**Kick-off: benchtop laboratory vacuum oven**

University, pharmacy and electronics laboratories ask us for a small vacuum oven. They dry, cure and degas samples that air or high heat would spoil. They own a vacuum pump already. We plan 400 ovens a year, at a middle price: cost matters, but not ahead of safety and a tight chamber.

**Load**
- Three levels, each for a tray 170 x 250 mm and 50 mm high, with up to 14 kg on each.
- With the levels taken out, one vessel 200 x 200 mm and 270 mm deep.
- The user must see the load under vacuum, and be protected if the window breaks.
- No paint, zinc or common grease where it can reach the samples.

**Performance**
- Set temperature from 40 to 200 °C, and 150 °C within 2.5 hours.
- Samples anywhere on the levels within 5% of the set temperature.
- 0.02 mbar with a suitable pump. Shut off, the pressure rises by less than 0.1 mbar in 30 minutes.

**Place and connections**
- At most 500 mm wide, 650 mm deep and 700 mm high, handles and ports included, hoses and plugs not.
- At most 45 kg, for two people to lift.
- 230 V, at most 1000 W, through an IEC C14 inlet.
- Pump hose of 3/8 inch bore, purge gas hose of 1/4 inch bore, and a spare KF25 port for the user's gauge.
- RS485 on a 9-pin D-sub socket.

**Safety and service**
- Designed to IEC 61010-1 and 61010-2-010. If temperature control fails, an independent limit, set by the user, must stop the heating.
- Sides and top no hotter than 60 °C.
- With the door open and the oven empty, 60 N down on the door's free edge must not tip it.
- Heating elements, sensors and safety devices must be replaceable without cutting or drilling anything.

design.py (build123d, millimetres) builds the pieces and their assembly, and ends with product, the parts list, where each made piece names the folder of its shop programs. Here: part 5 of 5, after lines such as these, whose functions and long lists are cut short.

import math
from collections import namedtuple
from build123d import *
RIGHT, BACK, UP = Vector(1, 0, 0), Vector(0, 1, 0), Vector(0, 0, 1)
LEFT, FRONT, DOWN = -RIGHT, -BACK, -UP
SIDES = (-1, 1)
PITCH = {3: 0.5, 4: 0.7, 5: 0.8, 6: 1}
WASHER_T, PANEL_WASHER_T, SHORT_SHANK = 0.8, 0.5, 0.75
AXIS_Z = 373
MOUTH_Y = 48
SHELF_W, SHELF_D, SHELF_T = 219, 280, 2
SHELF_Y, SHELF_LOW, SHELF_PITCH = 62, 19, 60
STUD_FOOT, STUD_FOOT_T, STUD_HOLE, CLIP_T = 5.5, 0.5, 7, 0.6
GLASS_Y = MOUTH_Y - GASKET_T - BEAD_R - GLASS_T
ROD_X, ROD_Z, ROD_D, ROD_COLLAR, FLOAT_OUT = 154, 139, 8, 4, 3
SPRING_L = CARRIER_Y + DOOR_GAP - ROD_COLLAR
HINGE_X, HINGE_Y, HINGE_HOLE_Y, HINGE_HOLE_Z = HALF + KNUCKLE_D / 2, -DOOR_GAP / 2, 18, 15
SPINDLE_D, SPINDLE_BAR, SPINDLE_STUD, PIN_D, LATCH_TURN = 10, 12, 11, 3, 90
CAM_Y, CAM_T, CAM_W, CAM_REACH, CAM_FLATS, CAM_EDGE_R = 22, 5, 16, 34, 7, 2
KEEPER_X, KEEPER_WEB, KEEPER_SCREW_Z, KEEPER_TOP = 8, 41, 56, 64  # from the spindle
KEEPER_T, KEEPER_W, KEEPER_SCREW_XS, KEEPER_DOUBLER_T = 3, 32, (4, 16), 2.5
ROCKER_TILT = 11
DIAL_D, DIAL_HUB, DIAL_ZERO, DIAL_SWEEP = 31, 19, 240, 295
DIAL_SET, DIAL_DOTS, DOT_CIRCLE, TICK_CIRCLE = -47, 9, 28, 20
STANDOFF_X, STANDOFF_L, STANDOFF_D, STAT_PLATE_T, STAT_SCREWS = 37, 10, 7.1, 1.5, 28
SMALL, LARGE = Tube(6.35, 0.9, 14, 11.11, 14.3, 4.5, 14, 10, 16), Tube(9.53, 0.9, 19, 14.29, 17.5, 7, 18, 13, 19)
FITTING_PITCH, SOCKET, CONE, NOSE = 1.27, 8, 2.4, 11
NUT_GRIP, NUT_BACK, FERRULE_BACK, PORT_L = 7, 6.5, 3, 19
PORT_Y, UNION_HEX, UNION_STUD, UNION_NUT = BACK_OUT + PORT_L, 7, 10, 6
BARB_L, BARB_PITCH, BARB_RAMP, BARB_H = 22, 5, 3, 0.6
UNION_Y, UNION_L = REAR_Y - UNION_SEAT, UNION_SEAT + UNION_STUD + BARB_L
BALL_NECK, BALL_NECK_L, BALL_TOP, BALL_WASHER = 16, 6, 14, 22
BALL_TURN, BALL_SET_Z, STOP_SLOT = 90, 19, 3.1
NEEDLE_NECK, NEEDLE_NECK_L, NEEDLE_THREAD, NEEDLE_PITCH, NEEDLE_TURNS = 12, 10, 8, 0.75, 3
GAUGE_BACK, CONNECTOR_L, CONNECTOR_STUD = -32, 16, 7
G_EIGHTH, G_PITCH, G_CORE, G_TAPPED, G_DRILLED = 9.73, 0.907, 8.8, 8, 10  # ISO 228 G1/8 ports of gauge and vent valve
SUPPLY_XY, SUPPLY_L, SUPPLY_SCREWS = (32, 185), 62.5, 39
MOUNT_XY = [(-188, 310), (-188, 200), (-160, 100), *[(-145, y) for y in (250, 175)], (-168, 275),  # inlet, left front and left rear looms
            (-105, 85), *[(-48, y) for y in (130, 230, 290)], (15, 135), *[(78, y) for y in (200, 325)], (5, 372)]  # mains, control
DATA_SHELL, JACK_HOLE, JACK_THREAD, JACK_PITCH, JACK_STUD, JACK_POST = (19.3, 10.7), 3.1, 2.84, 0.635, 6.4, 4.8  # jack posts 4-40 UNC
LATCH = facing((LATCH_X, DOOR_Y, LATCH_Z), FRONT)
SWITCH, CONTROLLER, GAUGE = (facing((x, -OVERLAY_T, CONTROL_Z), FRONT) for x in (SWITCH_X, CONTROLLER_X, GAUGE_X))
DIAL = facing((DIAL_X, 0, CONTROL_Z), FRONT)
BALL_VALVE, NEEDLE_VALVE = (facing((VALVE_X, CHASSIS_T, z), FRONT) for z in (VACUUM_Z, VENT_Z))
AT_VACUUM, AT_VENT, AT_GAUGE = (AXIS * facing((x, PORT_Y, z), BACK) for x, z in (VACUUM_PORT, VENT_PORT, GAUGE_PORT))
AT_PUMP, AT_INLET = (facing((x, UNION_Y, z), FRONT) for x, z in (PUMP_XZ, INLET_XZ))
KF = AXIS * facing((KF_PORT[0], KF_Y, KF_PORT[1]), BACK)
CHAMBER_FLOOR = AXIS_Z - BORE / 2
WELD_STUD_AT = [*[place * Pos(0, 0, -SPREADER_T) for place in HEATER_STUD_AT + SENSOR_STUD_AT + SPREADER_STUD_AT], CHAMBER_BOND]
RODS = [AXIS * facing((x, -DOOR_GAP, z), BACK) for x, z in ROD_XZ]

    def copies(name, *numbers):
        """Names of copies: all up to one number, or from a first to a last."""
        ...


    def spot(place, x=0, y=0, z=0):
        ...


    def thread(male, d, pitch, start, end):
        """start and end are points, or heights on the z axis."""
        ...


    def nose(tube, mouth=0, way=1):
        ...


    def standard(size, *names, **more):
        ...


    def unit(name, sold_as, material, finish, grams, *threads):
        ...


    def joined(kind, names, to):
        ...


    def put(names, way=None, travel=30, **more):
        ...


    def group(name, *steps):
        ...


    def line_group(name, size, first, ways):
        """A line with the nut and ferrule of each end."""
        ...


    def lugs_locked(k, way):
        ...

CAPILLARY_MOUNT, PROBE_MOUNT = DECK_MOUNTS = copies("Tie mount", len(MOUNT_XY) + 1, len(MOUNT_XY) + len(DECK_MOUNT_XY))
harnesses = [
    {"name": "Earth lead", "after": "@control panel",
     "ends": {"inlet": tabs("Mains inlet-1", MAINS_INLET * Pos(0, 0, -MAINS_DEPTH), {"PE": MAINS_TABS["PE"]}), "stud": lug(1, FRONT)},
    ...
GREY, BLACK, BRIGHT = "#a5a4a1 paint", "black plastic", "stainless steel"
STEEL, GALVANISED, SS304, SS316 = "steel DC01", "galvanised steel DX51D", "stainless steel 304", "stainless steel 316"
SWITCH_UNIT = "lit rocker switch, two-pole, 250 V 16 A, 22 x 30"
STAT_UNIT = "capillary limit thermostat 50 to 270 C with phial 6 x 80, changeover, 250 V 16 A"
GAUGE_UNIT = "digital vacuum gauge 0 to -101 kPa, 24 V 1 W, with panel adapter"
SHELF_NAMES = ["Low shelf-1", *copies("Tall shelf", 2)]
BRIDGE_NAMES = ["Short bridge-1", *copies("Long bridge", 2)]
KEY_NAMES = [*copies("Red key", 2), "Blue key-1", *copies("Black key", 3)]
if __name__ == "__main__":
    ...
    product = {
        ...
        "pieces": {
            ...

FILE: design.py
            **unit("Lead grommet", "silicone grommet 5 x 9", "silicone", "black rubber", 0.5),
            **unit("Open grommet", "silicone grommet 10 x 14", "silicone", "black rubber", 1),
            **unit("Strap foot", "edge trim for 1 to 1.5 mm sheet, 50 Shore A, 14 long", "rubber EPDM", "black rubber", 0.5),
            **unit("Spindle bush", "clip bearing 12 for thin sheet", "PA6", BLACK, 0.3),
            **unit("Wave washer", "crest-to-crest wave spring for bore 16 and shaft 11, free height 5.4, solid 1.2, 15 N/mm", SS304, BRIGHT, 0.5),
            **unit("KF ring", "KF25 centring ring", SS304, BRIGHT, 8),
            **unit("KF blank", "KF25 blank flange", SS304, BRIGHT, 35),
            # Jaws, pin, bolt and wing nut are sold as one clamp, which swings open and shut round the flanges
            **unit("KF jaw", "KF25 hinged clamp jaw", "aluminium A380", "aluminium", 30),
            **unit("Large tube nut", "compression nut, 3/8 inch tube", SS316, BRIGHT, 14, thread(False, LARGE.thread, FITTING_PITCH, -NUT_GRIP, 1)),
            **unit("Small tube nut", "compression nut, 1/4 inch tube", SS316, BRIGHT, 10, thread(False, SMALL.thread, FITTING_PITCH, -NUT_GRIP, 1)),
            **unit("Large ferrule", "ferrule set, 3/8 inch tube", SS316, BRIGHT, 1.5),
            **unit("Small ferrule", "ferrule set, 1/4 inch tube", SS316, BRIGHT, 1),
            **unit("Pump union nut", "bulkhead nut 9/16-20", SS316, BRIGHT, 5, thread(False, LARGE.thread, FITTING_PITCH, 0, UNION_NUT)),
            **unit("Vent union nut", "bulkhead nut 7/16-20", SS316, BRIGHT, 4, thread(False, SMALL.thread, FITTING_PITCH, 0, UNION_NUT)),
            **unit("Ball valve nut", "panel nut M16 x 1", SS304, BRIGHT, 3, thread(False, BALL_NECK, 1, 0, 3)),
            **unit("Needle valve nut", "panel nut M12 x 1", SS304, BRIGHT, 2, thread(False, NEEDLE_NECK, 1, 0, 3)),
            **unit("Ball valve washer", "toothed panel washer 16", SS304, BRIGHT, 0.7),
            **unit("Needle valve washer", "toothed panel washer 12", SS304, BRIGHT, 0.4),
            **standard("male connector G1/8 to 1/4 inch tube, with seal", "Gauge connector", "Vent connector", material=SS316, finish=BRIGHT, grams=14,
                       threads=[nose(SMALL), thread(True, G_EIGHTH, G_PITCH, -CONNECTOR_L, -CONNECTOR_L - CONNECTOR_STUD)]),
            **unit("Gauge", GAUGE_UNIT, "PBT-GF30", "#c9cac8 plastic", 40, thread(False, G_EIGHTH, G_PITCH, GAUGE_BACK, GAUGE_BACK + G_TAPPED)),
            **unit("Gauge display", GAUGE_UNIT, "acrylic", BLACK, 1),
            **unit("Gauge bezel", GAUGE_UNIT, "acetal (POM)", BLACK, 7),
            **unit("Switch body", SWITCH_UNIT, "PA6 V0", BLACK, 14),
            **unit("Rocker", SWITCH_UNIT, "PC V0", "#0f9a80 plastic", 3),
            **unit("Green lamp", "neon indicator 8 mm, green, 230 V 0.3 W, with leads", "PC V0", "#0b4a36 plastic", 4),
            **unit("Red lamp", "neon indicator 8 mm, red, 230 V 0.3 W, with leads", "PC V0", "#8a1820 plastic", 4),
            **unit("Thermostat", STAT_UNIT, GALVANISED, "zinc steel", 65, *[thread(False, 4, 0.7, [s * STAT_SCREWS / 2, 0, 0], [s * STAT_SCREWS / 2, 0, -7]) for s in SIDES]),
            **unit("Thermostat shaft", STAT_UNIT, "brass C360", "brass", 5),
            **unit("Red key", "tactile key 6 x 6 with red cap 11", "PBT-GF30", "#d9504a plastic", 1),
            **unit("Blue key", "tactile key 6 x 6 with blue cap 9", "PBT-GF30", "#4f9fc0 plastic", 1),
            **unit("Black key", "tactile key 6 x 6 with black cap 9", "PBT-GF30", "#3c3c44 plastic", 1),
            **unit("Board header", "right-angle pin header 1 x 12, 2.54", "PBT-GF30", BLACK, 2),
            **unit("Relay", "solid-state relay 240 V 10 A, input 3 to 32 V DC", "PBT-GF30 V0", BLACK, 90),
            **unit("Power supply", "enclosed power supply 230 V to 24 V 15 W", "aluminium 5052-H32", "aluminium", 130,
                   *[thread(False, 3, 0.5, [s * SUPPLY_SCREWS / 2, 0, 0], [s * SUPPLY_SCREWS / 2, 0, 6]) for s in SIDES]),
            **unit("Terminal block", "spring terminal block 14-way, 450 V 24 A", "PA6 V0", "#b9bab6 plastic", 70),
            **unit("Short bridge", "plug-in bridge for three ways of the terminal block", "copper", "#c8452d plastic", 2),
            **unit("Long bridge", "plug-in bridge for every second way of the terminal block, four poles", "copper", "#c8452d plastic", 4),
            **unit("Tie mount", "self-adhesive tie mount 19 x 19", "PA6 V0", "white plastic", 1),
            **unit("Mains inlet", "IEC C14 inlet with fuse T5A 250 V", "PA6 V0", BLACK, 18),
            **unit("Data socket", "D-sub 9 socket, RS485", STEEL, "zinc steel", 7),
            **unit("Jack post", "D-sub jack post 4-40 UNC", "brass C360", "chrome", 0.8,
                   thread(True, JACK_THREAD, JACK_PITCH, 0, -JACK_STUD), thread(False, JACK_THREAD, JACK_PITCH, JACK_POST, 1)),
            **unit("Jack nut", "small hexagon nut 4-40 UNC", "brass C360", "chrome", 0.2, thread(False, JACK_THREAD, JACK_PITCH, 0, 1.6)),

            **standard("ISO7380 M3x5", "Supply screw", finish=BRIGHT),
            **standard("ISO7380 M3x6", "Panel screw", "Hatch screw", finish=BRIGHT),
            **standard("ISO7380 M3x10", "Inlet screw", finish=BRIGHT),
            **standard("ISO7380 M4x6", "Side screw", "Top screw", "Rear screw", "Frame screw", "Port plate screw", "Clip screw", "Door screw", "Thermostat screw", finish=BRIGHT),
            **standard("ISO7380 M4x8", "Leaf screw", "Escutcheon screw", "Standoff screw", "Relay screw", finish=BRIGHT),
            **standard("ISO7380 M4x10", "Hinge screw", "Keeper screw", finish=BRIGHT),
            **standard("blind rivet ISO 15983 3.2 x 6", "Deck rivet", "Frame rivet", "Liner rivet", material=SS304, finish=BRIGHT, grams=0.5, set=True),
            **standard("TAPPING 2.9x9.5", "Strap screw"),
            **standard("TAPPING 2.9x6.5", "Side hatch screw"),
            **standard("TAPPING 2.2x8", "Board screw"),
            **standard("CLINCH M3", "Panel nut", "Hatch nut"),
            **standard("CLINCH M4", "Side nut", "Deck nut", "Frame nut", "Port plate nut", "Door nut", "Hinge nut", "Leaf nut", "Keeper nut"),
            **standard("self-clinching nut M4 for 0.8 sheet", "Top nut", "Rear nut", material="cold-heading steel C10C", finish="zinc steel", grams=0.6,
                       threads=[thread(False, 4, PITCH[4], 2, -SHORT_SHANK)]),
            **standard("CLINCH M4", "Clip nut", finish=BRIGHT),  # these and the legs' are the hardened kind, for stainless sheet
            **standard("CLINCH M5", "Rod nut", "Leg nut", finish=BRIGHT),
            **standard("CLINCH M6", "Foot nut"),
            **standard("STANDOFF M4x10", "Standoff"),
            **standard("STUD M4x12", "Floor stud"),
            **unit("Earth stud", "weld stud M4 x 12, ISO 13918", "cold-heading steel C10C", "copper", 1.2, thread(True, 4, PITCH[4], STUD_FOOT_T, 12)),
            **standard("serrated lock washer DIN 6798 A M4", "Side washer", "Top washer", "Rear washer", "Port plate washer", "Heater washer", "Escutcheon washer", "Lug washer",
                       material=SS304, finish=BRIGHT, grams=0.2),
            **unit("Weld stud", "weld stud M4 x 10, ISO 13918", SS304, BRIGHT, 1, thread(True, 4, PITCH[4], STUD_FOOT_T, 10)),
            **unit("Cutout stud", "weld stud M4 x 8, ISO 13918", SS304, BRIGHT, 0.9, thread(True, 4, PITCH[4], STUD_FOOT_T, 8)),
            **standard("ISO4017 M5x10", "Leg bolt"),
            **standard("ISO4017 M4x8", "Deck screw"),
            **standard("ISO4017 M5x30", "KF bolt"),
            **standard("DIN315 M5", "KF wing nut"),
            **standard("ISO4032 M3", "Socket nut"),
            **standard("ISO4032 M4", "Heater nut", "Spreader nut", "Sensor nut", "Cutout nut", "Earth nut", "Lug nut", "Floor nut", finish=BRIGHT),
            **unit("Stop nut", "all-metal lock nut ISO 7042 M5", SS304, BRIGHT, 1.2, thread(False, 5, PITCH[5], 0, 5)),
            **standard("ISO7040 M6", "Cam nut"),
            **standard("ISO7089 M4", "Sensor washer", finish=BRIGHT),
            **standard("ISO7089 M5", "Stop washer", "Leg washer"),
            **standard("ISO7089 M6", "Cam washer"),
            **standard("heavy washer DIN 7349 4.3 x 12 x 1.6", "Spreader washer", "Cutout washer", material=SS304, finish=BRIGHT, grams=1.2),
            **standard("ISO4026 M4x10", "Vacuum knob screw"),  # thread locker holds the set screws, the needle cap and the door's rods
            **standard("ISO4026 M3x8", "Vent knob screw"),
            **unit("Stem pin", "hardened dowel pin ISO 8734 3 x 10", "bearing steel 100Cr6", "steel", 0.6),
            **unit("Latch stop pin", "hardened dowel pin ISO 8734 3 x 12", "bearing steel 100Cr6", "steel", 0.7),
            **standard("ISO2338 3x18", "Grip pin"),
            **standard("ISO2338 4x16", "KF pin"),
            **standard("ORING 28x5", "KF O-ring", material="rubber FKM"),
            **standard("ORING 18x1.5", "Retainer O-ring", material="rubber FKM"),
            **standard("ORING 11x1.5", "Seat O-ring", material="rubber FKM"),
            **standard("ORING 5.5x1.5", "Stem O-ring", material="rubber FKM"),
            **standard("ORING 3.5x1.5", "Needle O-ring", material="rubber FKM"),
        },
        "bodies": {
            "cabinet": ["Base-1"],
            "door": ["Door shell-1", "Latch doubler-1", "Inner panel-1", "Shield tape-1", "Shield-1", "Escutcheon-1", "Wave washer-1", "Spindle bush-1",
                     *[c for name in ("Stiffener", "Hinge doubler", "Door leaf", "Escutcheon washer", "Escutcheon screw") for c in copies(name, 2)],
                     *[c for name in ("Reveal", "Door screw", "Door nut", "Rod nut", "Rod", "Glass spring", "Stop washer", "Stop nut", "Leaf screw", "Leaf nut") for c in copies(name, 4)]],
            "glass": ["Glass-1", *copies("Carrier", 2), *copies("Glass pad", 2), *copies("Glass clip", 2), *copies("Clip screw", 6), *copies("Clip nut", 6)],
            "handle": ["Spindle-1", "Latch stop pin-1", "Grip-1", "Grip pin-1", "Cam-1", "Cam washer-1", "Cam nut-1"],
            "ball": ["Ball-1", "Ball stem-1", "Stem O-ring-1", "Stem pin-1", "Vacuum knob-1", "Vacuum knob screw-1"],
            "needle": ["Needle-1", "Needle tip-1", "Needle O-ring-1", "Vent knob-1", "Knob disc-1", "Vent knob screw-1"],
            "dial": ["Limit dial-1", "Thermostat shaft-1"],
            "rocker": ["Rocker-1"],
            "shelves": SHELF_NAMES,
        },
        "joins": [
            # Clinch parts hold by the sheet that flows into their undercut, not by interference
            *joined("press", [*copies("Panel nut", 2), *copies("Port plate nut", 4), *copies("Floor stud", 4)], "Base-1"),
            *[[f"Deck nut-{k}", f"Post-{k}", "press"] for k in (1, 2, 3, 4)],
            *[[f"Foot nut-{k}", seat, "press"] for k, seat in enumerate(("Foot plate-1", "Post-2", "Foot plate-2", "Post-4"), 1)],
            *joined("press", [*copies("Panel nut", 3, 4), *copies("Side nut", 6), *copies("Frame nut", 2)], "Deck-1"),
            *joined("press", copies("Keeper nut", 2), "Front frame-1"),
            *joined("press", copies("Hinge nut", 2), "Lower hinge bracket-1"),
            *joined("press", copies("Hinge nut", 3, 4), "Upper hinge bracket-1"),
            *joined("press", [*copies("Top nut", 3), *copies("Rear nut", 3)], "Cover-1"),
            *joined("press", copies("Rear nut", 4, 6), "Right side-1"),
            *joined("press", copies("Leaf nut", 2), "Hinge doubler-1"),
            *joined("press", copies("Leaf nut", 3, 4), "Hinge doubler-2"),
            *joined("press", copies("Hatch nut", 4), "Liner back-1"),
            *joined("press", copies("Clip nut", 3), "Carrier-1"),
            *joined("press", copies("Clip nut", 4, 6), "Carrier-2"),
            *joined("press", copies("Standoff", 2), "Control panel-1"),
            *joined("press", [*copies("Door nut", 2), *copies("Rod nut", 2)], "Stiffener-1"),
            *joined("press", [*copies("Door nut", 3, 4), *copies("Rod nut", 3, 4)], "Stiffener-2"),
            *[[f"Leg nut-{k}", f"Leg-{k}", "press"] for k in (1, 2, 3, 4)],
            # Blind rivets, each with the sheet that its tail is upset over
            *[[f"{name} rivet-{before + k}", f"Liner side-{1 + (k > 3)}", "stake"] for name, before in (("Deck", 0), ("Frame", 0), ("Frame", 6)) for k in range(1, 7)],
            *joined("stake", copies("Liner rivet", 4), "Liner top-1"),
            # Spot welds
            *joined("weld", ["Keeper doubler-1", "Lower hinge bracket-1", "Upper hinge bracket-1"], "Front frame-1"),
            *joined("weld", [*copies("Post", 4), *copies("Foot plate", 2)], "Base-1"),
            ["Side hook-1", "Cover-1", "weld"], ["Side hook-2", "Right side-1", "weld"],
            *joined("weld", copies("Deck rail", 2), "Deck-1"),  # and a TIG fillet outside each end of their flanges
            *joined("weld", [*copies("Stiffener", 2), *copies("Hinge doubler", 2), "Latch doubler-1"], "Door shell-1"),
            *joined("weld", copies("Reveal", 4), "Inner panel-1"),
            # TIG, in a fixture that locates flange, back, hoops and legs: tight seams on the vacuum side, stitches outside; the studs are gun welded
            ["Chamber half-2", "Chamber half-1", "weld"],
            *[join for half in copies("Chamber half", 2) for join in joined("weld", ["Chamber flange-1", "Chamber back-1"], half)],
            *[[f"Hoop quarter-{before + k}", other, "weld"] for before in (0, 4) for k, half in enumerate((2, 2, 1, 1), 1)
              for other in (f"Chamber half-{half}", f"Hoop quarter-{before + k % 4 + 1}")],
            *joined("weld", [*copies("Rear bar", 2), "Large port-1", *copies("Small port", 2), "KF stub-1"], "Chamber back-1"),
            *[[f"Leg-{k}", f"Hoop quarter-{quarter}", "weld"] for k, quarter in enumerate((3, 2, 7, 6), 1)],
            *[[f"Chamber half-{1 + (at.position.X > 0)}", f"Weld stud-{k}", "weld"] for k, at in enumerate(WELD_STUD_AT[:-1], 1)],
            ["Hoop quarter-3", f"Weld stud-{len(WELD_STUD_AT)}", "weld"],
            *[[f"Heater clamp-{(k + 1) // 2}", f"Cutout stud-{k}", "weld"] for k in (1, 2, 3, 4)],
            *[[f"{sheet}-1", f"Earth stud-{k}", "weld"] for k, sheet in enumerate(("Base", "Base", "Base", "Control panel", "Deck"), 1)],
            ["Needle tip-1", "Needle-1", "crimp"],
            # Ferrules are swaged onto their tubes
            *[[f"Large ferrule-{k}", f"{name}-1", "crimp"] for k, name in enumerate(("Vacuum line", "Vacuum line", "Pump line", "Pump line"), 1)],
            *[[f"Small ferrule-{k}", f"{name}-1", "crimp"] for k, name in enumerate(("Vent line", "Vent line", "Gauge line", "Gauge line", "Inlet line", "Inlet line"), 1)],
            ["KF pin-1", "KF jaw-1", "press"], ["Limit dial-1", "Thermostat shaft-1", "press"],
            ["Latch stop pin-1", "Spindle-1", "press"], ["Grip pin-1", "Spindle-1", "press"], ["Grip pin-1", "Grip-1", "press"], ["Stem pin-1", "Ball stem-1", "press"],
            *joined("press", BRIDGE_NAMES, "Terminal block-1"),  # they plug into sprung sockets
            *joined("glue", copies("Tie mount", len(MOUNT_XY)), "Base-1"), *joined("glue", DECK_MOUNTS, "Deck-1"),
            *joined("clamp", copies("Glass pad", 2), "Glass-1"), *joined("clamp", copies("Strap foot", 2), "Controller strap-1"), ["Phial clip-1", "Limit phial-1", "clamp"],
            *joined("glue", copies("Neck wool", 4), "Front frame-1"),  # held by foil tape
            ["Overlay-1", "Control panel-1", "glue"], ["Shield tape-1", "Door shell-1", "glue"], ["Shield-1", "Shield tape-1", "glue"],
            ["Knob disc-1", "Vent knob-1", "glue"], ["Display window-1", "Bezel-1", "glue"],
            ["Gauge display-1", "Gauge-1", "glue"],  # the window comes fixed in the bought gauge
            ["Tall shelf-1", "Low shelf-1", "rests"], ["Tall shelf-2", "Tall shelf-1", "rests"],
            *joined("snap", ["Switch body-1", "Green lamp-1", "Red lamp-1", "Gauge bezel-1"], "Control panel-1"),
            ["Bezel-1", "Controller case-1", "snap"], ["Spindle bush-1", "Inner panel-1", "snap"],
            *joined("solder", [*KEY_NAMES, "Board header-1"], "Display board-1"),
            ["Board header-1", "Main board-1", "solder"],
        ],
        "joints": [
            {"name": "door", "type": "hinge", "on": "cabinet", "moves": "door", "at": [HINGE_X, HINGE_Y, AXIS_Z], "axis": UP, "range": [0, 180],
             "after": {"latch": LATCH_TURN}, "holds_by": "hand"},
            {"name": "latch", "type": "hinge", "on": "door", "moves": "handle", "at": spot(LATCH), "axis": BACK, "range": [0, LATCH_TURN], "holds_by": ["Wave washer-1", "Grip-1"]},
            # 0 is latched and vented, with the glass on the bead; vacuum draws it 0.6 further. A hand can push it back past 0 against the springs
            {"name": "glass float", "type": "slide", "on": "door", "moves": "glass", "at": [0, GLASS_Y, AXIS_Z], "axis": BACK, "range": [0, FLOAT_OUT]},
            {"name": "vacuum valve", "type": "hinge", "on": "cabinet", "moves": "ball", "at": spot(BALL_VALVE), "axis": FRONT, "range": [0, BALL_TURN],
             "holds_by": ["Stem O-ring-1", "Ball body-1"]},
            {"name": "vent valve", "type": "screw", "on": "cabinet", "moves": "needle", "at": spot(NEEDLE_VALVE), "axis": FRONT, "pitch": NEEDLE_PITCH,
             "range": [0, 360 * NEEDLE_TURNS], "holds_by": ["Needle O-ring-1", "Needle body-1"]},
            {"name": "limit dial", "type": "hinge", "on": "cabinet", "moves": "dial", "at": spot(DIAL), "axis": FRONT,
             "range": [DIAL_ZERO - DIAL_SWEEP - DIAL_SET, DIAL_ZERO - DIAL_SET], "holds_by": ["Thermostat shaft-1", "Thermostat-1"]},
            {"name": "power", "type": "hinge", "on": "cabinet", "moves": "rocker", "at": spot(SWITCH, z=-1), "axis": LEFT, "range": [0, 2 * ROCKER_TILT],
             "holds_by": ["Rocker-1", "Switch body-1"]},
            {"name": "shelves", "type": "slide", "on": "cabinet", "moves": "shelves", "at": [0, SHELF_Y, CHAMBER_FLOOR], "axis": FRONT, "range": [0, SHELF_Y + SHELF_D - MOUTH_Y],
             "after": {"latch": LATCH_TURN, "door": 110}, "comes_out": True, "lifts_off": True},
        ],
        "stops": [
            *[{"joint": "latch", "at": at, "between": ["Latch stop pin-1", "Escutcheon-1"]} for at in (0, LATCH_TURN)],
            *[{"joint": "vacuum valve", "at": at, "between": ["Stem pin-1", "Ball body-1"]} for at in (0, BALL_TURN)],
            {"joint": "vent valve", "at": 0, "between": ["Needle tip-1", "Needle body-1"]},
            {"joint": "vent valve", "at": 360 * NEEDLE_TURNS, "between": ["Needle-1", "Needle cap-1"]},
            {"joint": "glass float", "at": FLOAT_OUT, "between": ["Carrier-1", "Stop washer-1"]},
        ],
        "followers": [{"joint": "glass float", "between": ["Glass-1", "Gasket-1"], "toward": 1}],
        "springs": [{"copy": f"Glass spring-{k}", "from": ["door", spot(at, z=ROD_COLLAR)], "to": ["glass", spot(at, z=ROD_COLLAR + SPRING_L)]} for k, at in enumerate(RODS, 1)],
        "order": [
            put("Base-1"),
            put(copies("Earth stud", 3), UP), put(copies("Floor stud", 4), DOWN), put(copies("Panel nut", 2), BACK), put(copies("Port plate nut", 4), FRONT),
            *[group(f"post {k}", put(f"Post-{k}"), put(f"Deck nut-{k}", DOWN)) for k in (1, 3)],
            *[group(f"post {k}", put(f"Post-{k}"), put(f"Foot nut-{k}", UP), put(f"Deck nut-{k}", DOWN)) for k in (2, 4)],
            *[group(f"foot plate {k}", put(f"Foot plate-{k}"), put(f"Foot nut-{2 * k - 1}", UP)) for k in (1, 2)],
            *[put(f"@foot plate {k}", UP) for k in (1, 2)], *[put(f"@post {k}", UP, 160) for k in (1, 2, 3, 4)],
            put(copies("Foot", 4), DOWN), put(copies("Earth nut", 3), UP), put(copies("Tie mount", len(MOUNT_XY)), UP),
            put(["Mains inlet-1", "Data socket-1"], BACK, 50), put([*copies("Inlet screw", 2), *copies("Jack post", 2)], BACK), put([*copies("Socket nut", 2), *copies("Jack nut", 2)], FRONT),
            put(["Heat sink-1", "Power supply-1", "Terminal block-1"], UP, 200), put(copies("Floor nut", 4), UP, 200),
            put(copies("Supply screw", 2), DOWN), put(["Relay-1", *BRIDGE_NAMES], UP, 200), put(copies("Relay screw", 2), UP, 200),

            group("ball stem", put("Ball stem-1"), put("Stem O-ring-1", BACK)),
            group("ball valve", put("Ball body-1"), put("Seat O-ring-1", LEFT, 40), put("Ball seat-1", LEFT, 40), put("Ball-1", LEFT, 40), put("Ball seat-2", LEFT),
                  put(["Seat O-ring-2", "Retainer O-ring-1"], LEFT), put("Seat retainer-1", LEFT), put("@ball stem", FRONT, 50), put("Stem pin-1", RIGHT)),
            group("needle", put("Needle-1"), put("Needle tip-1", BACK), put("Needle O-ring-1", BACK)),
            group("needle valve", put("Needle body-1"), put("Vent connector-1", LEFT), put("@needle", FRONT, 50)),
            group("thermostat", put(["Thermostat-1", "Thermostat shaft-1"]), put("Thermostat plate-1", FRONT), put(copies("Thermostat screw", 2), FRONT)),
            group("gauge", put(["Gauge-1", "Gauge display-1", "Gauge bezel-1"]), put("Gauge connector-1", BACK)),
            group("boards", put("Display board-1"), put(KEY_NAMES, FRONT), put("Board header-1", BACK), put("Main board-1", DOWN)),
            group("controller", put("Bezel-1"), put("Display window-1", BACK), put("@boards", BACK), put(copies("Board screw", 4), BACK, 100)),
            group("strap", put("Controller strap-1"), put(copies("Strap foot", 2), FRONT)),
            group("control panel", put("Control panel-1"), put("Earth stud-4", BACK), put(copies("Standoff", 2), FRONT), put("Overlay-1", FRONT), put("Earth nut-4", BACK),
                  put("@thermostat", BACK), put(copies("Standoff screw", 2), BACK, 60), put("Limit dial-1", FRONT),
                  put(["Switch body-1", "Rocker-1"], FRONT, 50), put(["Green lamp-1", "Red lamp-1"], FRONT, 50), put("@gauge", FRONT, 70),
                  put("Controller case-1", FRONT, 110), put("@strap", BACK, 100), put(copies("Strap screw", 2), BACK), put("@controller", FRONT, 110),
                  put("@ball valve", BACK, 130), put("Ball valve washer-1", FRONT, 40), put("Ball valve nut-1", FRONT, 40),
                  put("@needle valve", BACK, 130), put("Needle valve washer-1", FRONT, 40), put("Needle valve nut-1", FRONT, 40),
                  put("Needle cap-1", FRONT, 40), put("Vent knob-1", FRONT, 40), put("Vent knob screw-1", DOWN, 20), put("Knob disc-1", FRONT)),
            put("@control panel", FRONT, 110), put(copies("Panel screw", 2), FRONT, 70), put("Vacuum knob-1", FRONT, 40), put("Vacuum knob screw-1", DOWN),
            *lugs_locked(1, UP), *lugs_locked(3, UP), *lugs_locked(4, BACK),
            line_group("Pump line", "Large", 3, (RIGHT, BACK)), put("@pump line", path=[[-25, 0, 0], [0, 450, 0]]),
            line_group("Inlet line", "Small", 5, (RIGHT, BACK)), put("@inlet line", path=[[-25, 0, 0], [0, 0, 100]]),
            put(["Pump union-1", "Vent union-1"], BACK, 60),

            group("chamber back", put("Chamber back-1"), put(["Large port-1", *copies("Small port", 2), "KF stub-1"], BACK), put(copies("Rear bar", 2), BACK, 120)),
            *[group(f"leg {k}", put(f"Leg-{k}"), put(f"Leg nut-{k}", UP)) for k in (1, 2, 3, 4)],
            *[group(f"clamp {k}", put(f"Heater clamp-{k}"), put(copies("Cutout stud", 2 * k - 1, 2 * k), LEFT)) for k in (1, 2)],
            group("chamber", put("Chamber half-1"), put("Chamber half-2", RIGHT), put("Chamber flange-1", FRONT), put("@chamber back", BACK),
                  *[put(f"Hoop quarter-{k}", path=[BACK * 10, way * 40]) for k, way in enumerate(2 * (UP + RIGHT, DOWN + RIGHT, DOWN + LEFT, UP + LEFT), 1)],
                  *[put(f"@leg {k}", DOWN) for k in (1, 2, 3, 4)],
                  put([*copies("Weld stud", 4), *copies("Weld stud", 9, 10), "Weld stud-23"], LEFT), put([*copies("Weld stud", 5, 8), *copies("Weld stud", 24, 25)], RIGHT),
                  put(copies("Weld stud", 11, 16), DOWN, 110), put(copies("Weld stud", 17, 22), UP), put("Weld stud-26", path=[FRONT * 30, LEFT * 60]),
                  put(["Front spreader-1", *copies("Heat spreader", 2)], LEFT, 150), put(["Front spreader-2", *copies("Heat spreader", 3, 4)], RIGHT, 150),
                  *[put(copies(name, first, last), way, 110) for first, last, way in ((1, 6, DOWN), (7, 12, UP), (13, 13, LEFT), (14, 15, RIGHT))
                    for name in ("Spreader washer", "Spreader nut")],
                  *[put(names, way) for k, (way, clamp) in enumerate(((LEFT, "@clamp 1"), (LEFT, "@clamp 2"), (RIGHT, "Heater clamp-3"), (RIGHT, "Heater clamp-4")), 1)
                    for names in ([f"Heater-{k}", f"Heater outlet-{k}"], clamp, copies("Heater washer", 2 * k - 1, 2 * k), copies("Heater nut", 2 * k - 1, 2 * k))],
                  put(["Phial clip-1", "Probe-1"], LEFT), put(copies("Sensor washer", 2), LEFT), put(copies("Sensor nut", 2), LEFT),
                  put(copies("Thermal cutout", 2), LEFT), put(copies("Cutout washer", 4), LEFT), put(copies("Cutout nut", 4), LEFT),
                  *[put(f"{name}-6", path=[FRONT * 30, LEFT * 60]) for name in ("Earth nut", "Lug washer", "Lug nut")]),
            *[group(f"{name.lower()} bracket", put(f"{name} hinge bracket-1"), put(copies("Hinge nut", first, first + 1), LEFT, 60)) for name, first in (("Lower", 1), ("Upper", 3))],
            group("front frame", put("Front frame-1"), put(copies("Keeper nut", 2), BACK), *[put(name, FRONT, 60) for name in ("Keeper doubler-1", "@lower bracket", "@upper bracket")]),
            group("liner back", put("Liner back-1"), put(copies("Hatch nut", 4), FRONT)),
            group("hot box", put("Deck-1"), put(copies("Panel nut", 3, 4), BACK), put(copies("Side nut", 3), RIGHT), put(copies("Side nut", 4, 6), LEFT),
                  put([*copies("Frame nut", 2), "Earth stud-5"], DOWN), put(copies("Deck rail", 2), DOWN), put(["Earth nut-5", *DECK_MOUNTS], DOWN),
                  put([*copies("Lead grommet", 3), *copies("Open grommet", 3)], UP),
                  put("Floor wool-1", UP), put("@chamber", UP, 100),
                  put(copies("Leg washer", 4), DOWN), put(copies("Leg bolt", 4), DOWN),
                  put("Neck wool-3", LEFT, 350), put("Neck wool-2", RIGHT, 110), put("Neck wool-4", LEFT, 110), put("Neck wool-1", UP),
                  put("@front frame", FRONT, 80), put(copies("Frame screw", 2), UP), put("Rib wool-1", BACK, 120),
                  put("Top wool-1", UP, 100), put("Side wool-1", BACK, 420), put("Side wool-2", BACK, 420),
                  put("Liner side-1", LEFT), put("Liner side-2", RIGHT), put(copies("Deck rivet", 6), DOWN), put(copies("Frame rivet", 6), FRONT, 80),
                  put("Liner top-1", UP), put(copies("Liner rivet", 2), LEFT), put(copies("Liner rivet", 3, 4), RIGHT),
                  put("@liner back", BACK, 60), put(copies("Frame rivet", 7, 12), BACK)),
            put("@hot box", UP, 50), put(copies("Panel screw", 3, 4), FRONT, 70), put(copies("Deck screw", 4), UP, 450), *lugs_locked(2, UP), *lugs_locked(5, DOWN),
            # The phial has lain in the bay on its capillary. It goes up through deck and wool into its clip, in view through the left hatch.
            put("Limit phial-1", path=[DOWN * 240, LEFT * 110]),
            *[put(names, way, 80) for k, way in ((1, LEFT), (2, RIGHT)) for names in (f"Hatch wool-{k}", f"Side hatch-{k}", copies("Side hatch screw", 6 * k - 5, 6 * k))],
            line_group("Gauge line", "Small", 3, (FRONT, FRONT)), put("@gauge line", BACK, 430),
            line_group("Vent line", "Small", 1, (FRONT, FRONT)), put("@vent line", BACK, 430),
            line_group("Vacuum line", "Large", 1, (FRONT, FRONT)), put("@vacuum line", BACK, 430),
            put("Port plate-1", BACK, 60), put(copies("Port plate washer", 4), BACK, 50), put(copies("Port plate screw", 4), BACK, 50), put(["Pump union nut-1", "Vent union nut-1"], BACK, 50),
            put("Back wool-1", BACK, 100), put("Liner hatch-1", BACK, 60), put(copies("Hatch screw", 4), BACK, 60),
            group("right side", put("Right side-1"), put("Side hook-2", LEFT), put(copies("Rear nut", 4, 6), FRONT)),
            put("@right side", path=[UP * 18, RIGHT * 30]), put(copies("Side washer", 3), RIGHT), put(copies("Side screw", 4, 6), RIGHT),
            group("cover", put("Cover-1"), put("Side hook-1", RIGHT), put(copies("Rear nut", 3), FRONT), put(copies("Top nut", 3), LEFT)),
            put("@cover", path=[UP * 40, LEFT * 6, UP * 560]), put(copies("Side screw", 3), LEFT), put(copies("Top washer", 3), RIGHT), put(copies("Top screw", 3), RIGHT),
            put("Rear cover-1", BACK, 50), put(copies("Rear washer", 6), BACK, 50), put(copies("Rear screw", 6), BACK, 50),
            group("KF seal", put("KF ring-1"), put("KF O-ring-1", BACK)), put("@KF seal", BACK), put("KF blank-1", BACK),
            put("KF jaw-1", DOWN, 460), put("KF jaw-2", UP, 170), put("KF pin-1", BACK), put("KF bolt-1", DOWN, 480), put("KF wing nut-1", UP, 170),
            put("Gasket-1", FRONT, 130), put("Keeper-1", FRONT, 130), put(copies("Keeper screw", 2), FRONT, 130),
            put("Low shelf-1", FRONT, 420), put("Tall shelf-1", FRONT, 420), put("Tall shelf-2", FRONT, 420),

            group("spindle", put("Spindle-1"), put("Latch stop pin-1", (LEFT + UP).normalized())),
            group("handle", put("Escutcheon-1"), put("@spindle", BACK, 60), put("Wave washer-1", FRONT), put("Grip-1", FRONT), put("Grip pin-1", RIGHT)),
            *[group(f"stiffener {k}", put(f"Stiffener-{k}"), put([*copies("Door nut", 2 * k - 1, 2 * k), *copies("Rod nut", 2 * k - 1, 2 * k)], FRONT, 20)) for k in (1, 2)],
            group("inner panel", put("Inner panel-1"), *[put(name, FRONT, 60) for name in copies("Reveal", 4)], put("Spindle bush-1", BACK)),
            *[group(f"carrier {k}", put(f"Carrier-{k}"), put(copies("Clip nut", 3 * k - 2, 3 * k), FRONT)) for k in (1, 2)],
            group("pane", put("Glass-1"), put("Glass pad-1", UP), put("Glass pad-2", DOWN), put("@carrier 1", FRONT), put("@carrier 2", FRONT),
                  put(copies("Glass clip", 2), BACK), put(copies("Clip screw", 6), BACK)),
            *[group(f"doubler {k}", put(f"Hinge doubler-{k}"), put(copies("Leaf nut", 2 * k - 1, 2 * k), LEFT)) for k in (1, 2)],
            group("door", put("Door shell-1"), put("Latch doubler-1", BACK, 60), *[put(f"@{name} {k}", BACK, 60) for name in ("doubler", "stiffener") for k in (1, 2)],
                  put("Shield tape-1", BACK, 60), put("Shield-1", BACK, 60), put("@handle", FRONT, 100),
                  put(copies("Escutcheon washer", 2), BACK, 100), put(copies("Escutcheon screw", 2), BACK, 100),
                  put("@inner panel", BACK, 100), put(copies("Door screw", 4), BACK, 50), put(copies("Rod", 4), BACK, 50),
                  put("Cam-1", BACK, 50), put("Cam washer-1", BACK, 50), put("Cam nut-1", BACK, 50),
                  put(copies("Glass spring", 4), BACK, 60), put("@pane", BACK), put(copies("Stop washer", 4), BACK), put(copies("Stop nut", 4), BACK),
                  put(["Door leaf-1", "Fixed leaf-1"], RIGHT), put(["Door leaf-2", "Fixed leaf-2"], RIGHT), put(copies("Leaf screw", 4), RIGHT)),
            put("@door", path=[RIGHT * (KEEPER_X + (KEEPER_W + CAM_W + 1) / 2), FRONT * 130]), put(copies("Hinge screw", 4), RIGHT),
        ],
        "show": [
            {"move": {"vent valve": 720}, "seconds": 0.6},
            {"move": {"latch": LATCH_TURN}, "seconds": 0.4},
            {"move": {"door": 115}, "seconds": 1.2},
            {"move": {"shelves": 120}, "seconds": 0.6},
            {"move": {"shelves": 0}, "seconds": 0.6},
            {"move": {"door": 0}, "seconds": 1.2},
            {"move": {"latch": 0, "vent valve": 0}, "seconds": 0.6},
            {"move": {"vacuum valve": BALL_TURN, "limit dial": 80}, "seconds": 0.6},
            {"move": {"power": 2 * ROCKER_TILT}, "seconds": 0.2},
            {"light": True, "seconds": 0.8},
        ],
        "harnesses": harnesses,
        "drives": [],
        "tools": [{"on": name, "at": [0, SHELF_Y + SHELF_D / 2, CHAMBER_FLOOR + SHELF_LOW + k * SHELF_PITCH], "payload_kg": 15.8}
                  for k, name in enumerate(SHELF_NAMES)],
        "carries": [{"on": [name], "newtons": 155} for name in SHELF_NAMES],
        "fills": [{"in": "Chamber half-1", "of": "vacuum", "litres": 16}],
        "spec": {
            "size": [445, 578, 597],
            "grams": 34000,
            "volts": 230, "watts": 800, "mbar": 0.013, "range_c": [30, 220], "bake_c": 220,
            "mates": [["KF stub-1", "KF25 flange", spot(KF), BACK],
                      ["Pump union-1", "hose barb 3/8", spot(AT_PUMP, z=-UNION_L), BACK], ["Vent union-1", "hose barb 1/4", spot(AT_INLET, z=-UNION_L), BACK]],
            "vacuum": [*copies("Chamber half", 2), "Chamber back-1", "Chamber flange-1", "Glass-1", "KF stub-1"],
            "wetted": [*copies("Chamber half", 2), *copies("Small port", 2), *copies("Ball seat", 2), *copies("Seat O-ring", 2), *SHELF_NAMES,
                       *[f"{name}-1" for name in ("Chamber back", "Chamber flange", "Large port", "KF stub", "KF ring", "KF O-ring", "KF blank", "Gasket", "Glass",
                                                  "Vacuum line", "Ball body", "Ball", "Ball stem", "Stem O-ring", "Seat retainer", "Retainer O-ring", "Pump line", "Pump union",
                                                  "Vent line", "Needle body", "Needle", "Needle tip", "Needle O-ring", "Vent connector", "Inlet line", "Vent union", "Gauge line", "Gauge connector")]],
            "loads": [{"in": "Chamber half-1", "bar": 1}],  # it is the air outside that presses, at full vacuum
            # The heaters' estimated peak on the way to 220 C on the shelves; the wall under them then reaches 315, the phial 240 and the flange 200.
            "hot": {name: 360 for name in copies("Heater", 4)},
            "flows": [
                {"of": "air", "bar": 1, "in": spot(AT_VACUUM, z=-PORT_L), "out": spot(AT_PUMP, z=BARB_PITCH - UNION_L),
                 "open": {"vacuum valve": BALL_TURN}, "shut": {"vacuum valve": 0}, "bore": LARGE.bore},
                {"of": "air", "bar": 1, "in": spot(AT_INLET, z=BARB_PITCH - UNION_L), "out": spot(AT_VENT, z=-PORT_L),
                 "open": {"vent valve": 360 * NEEDLE_TURNS}, "shut": {"vent valve": 0}, "bore": 3},
            ],
        },
    }
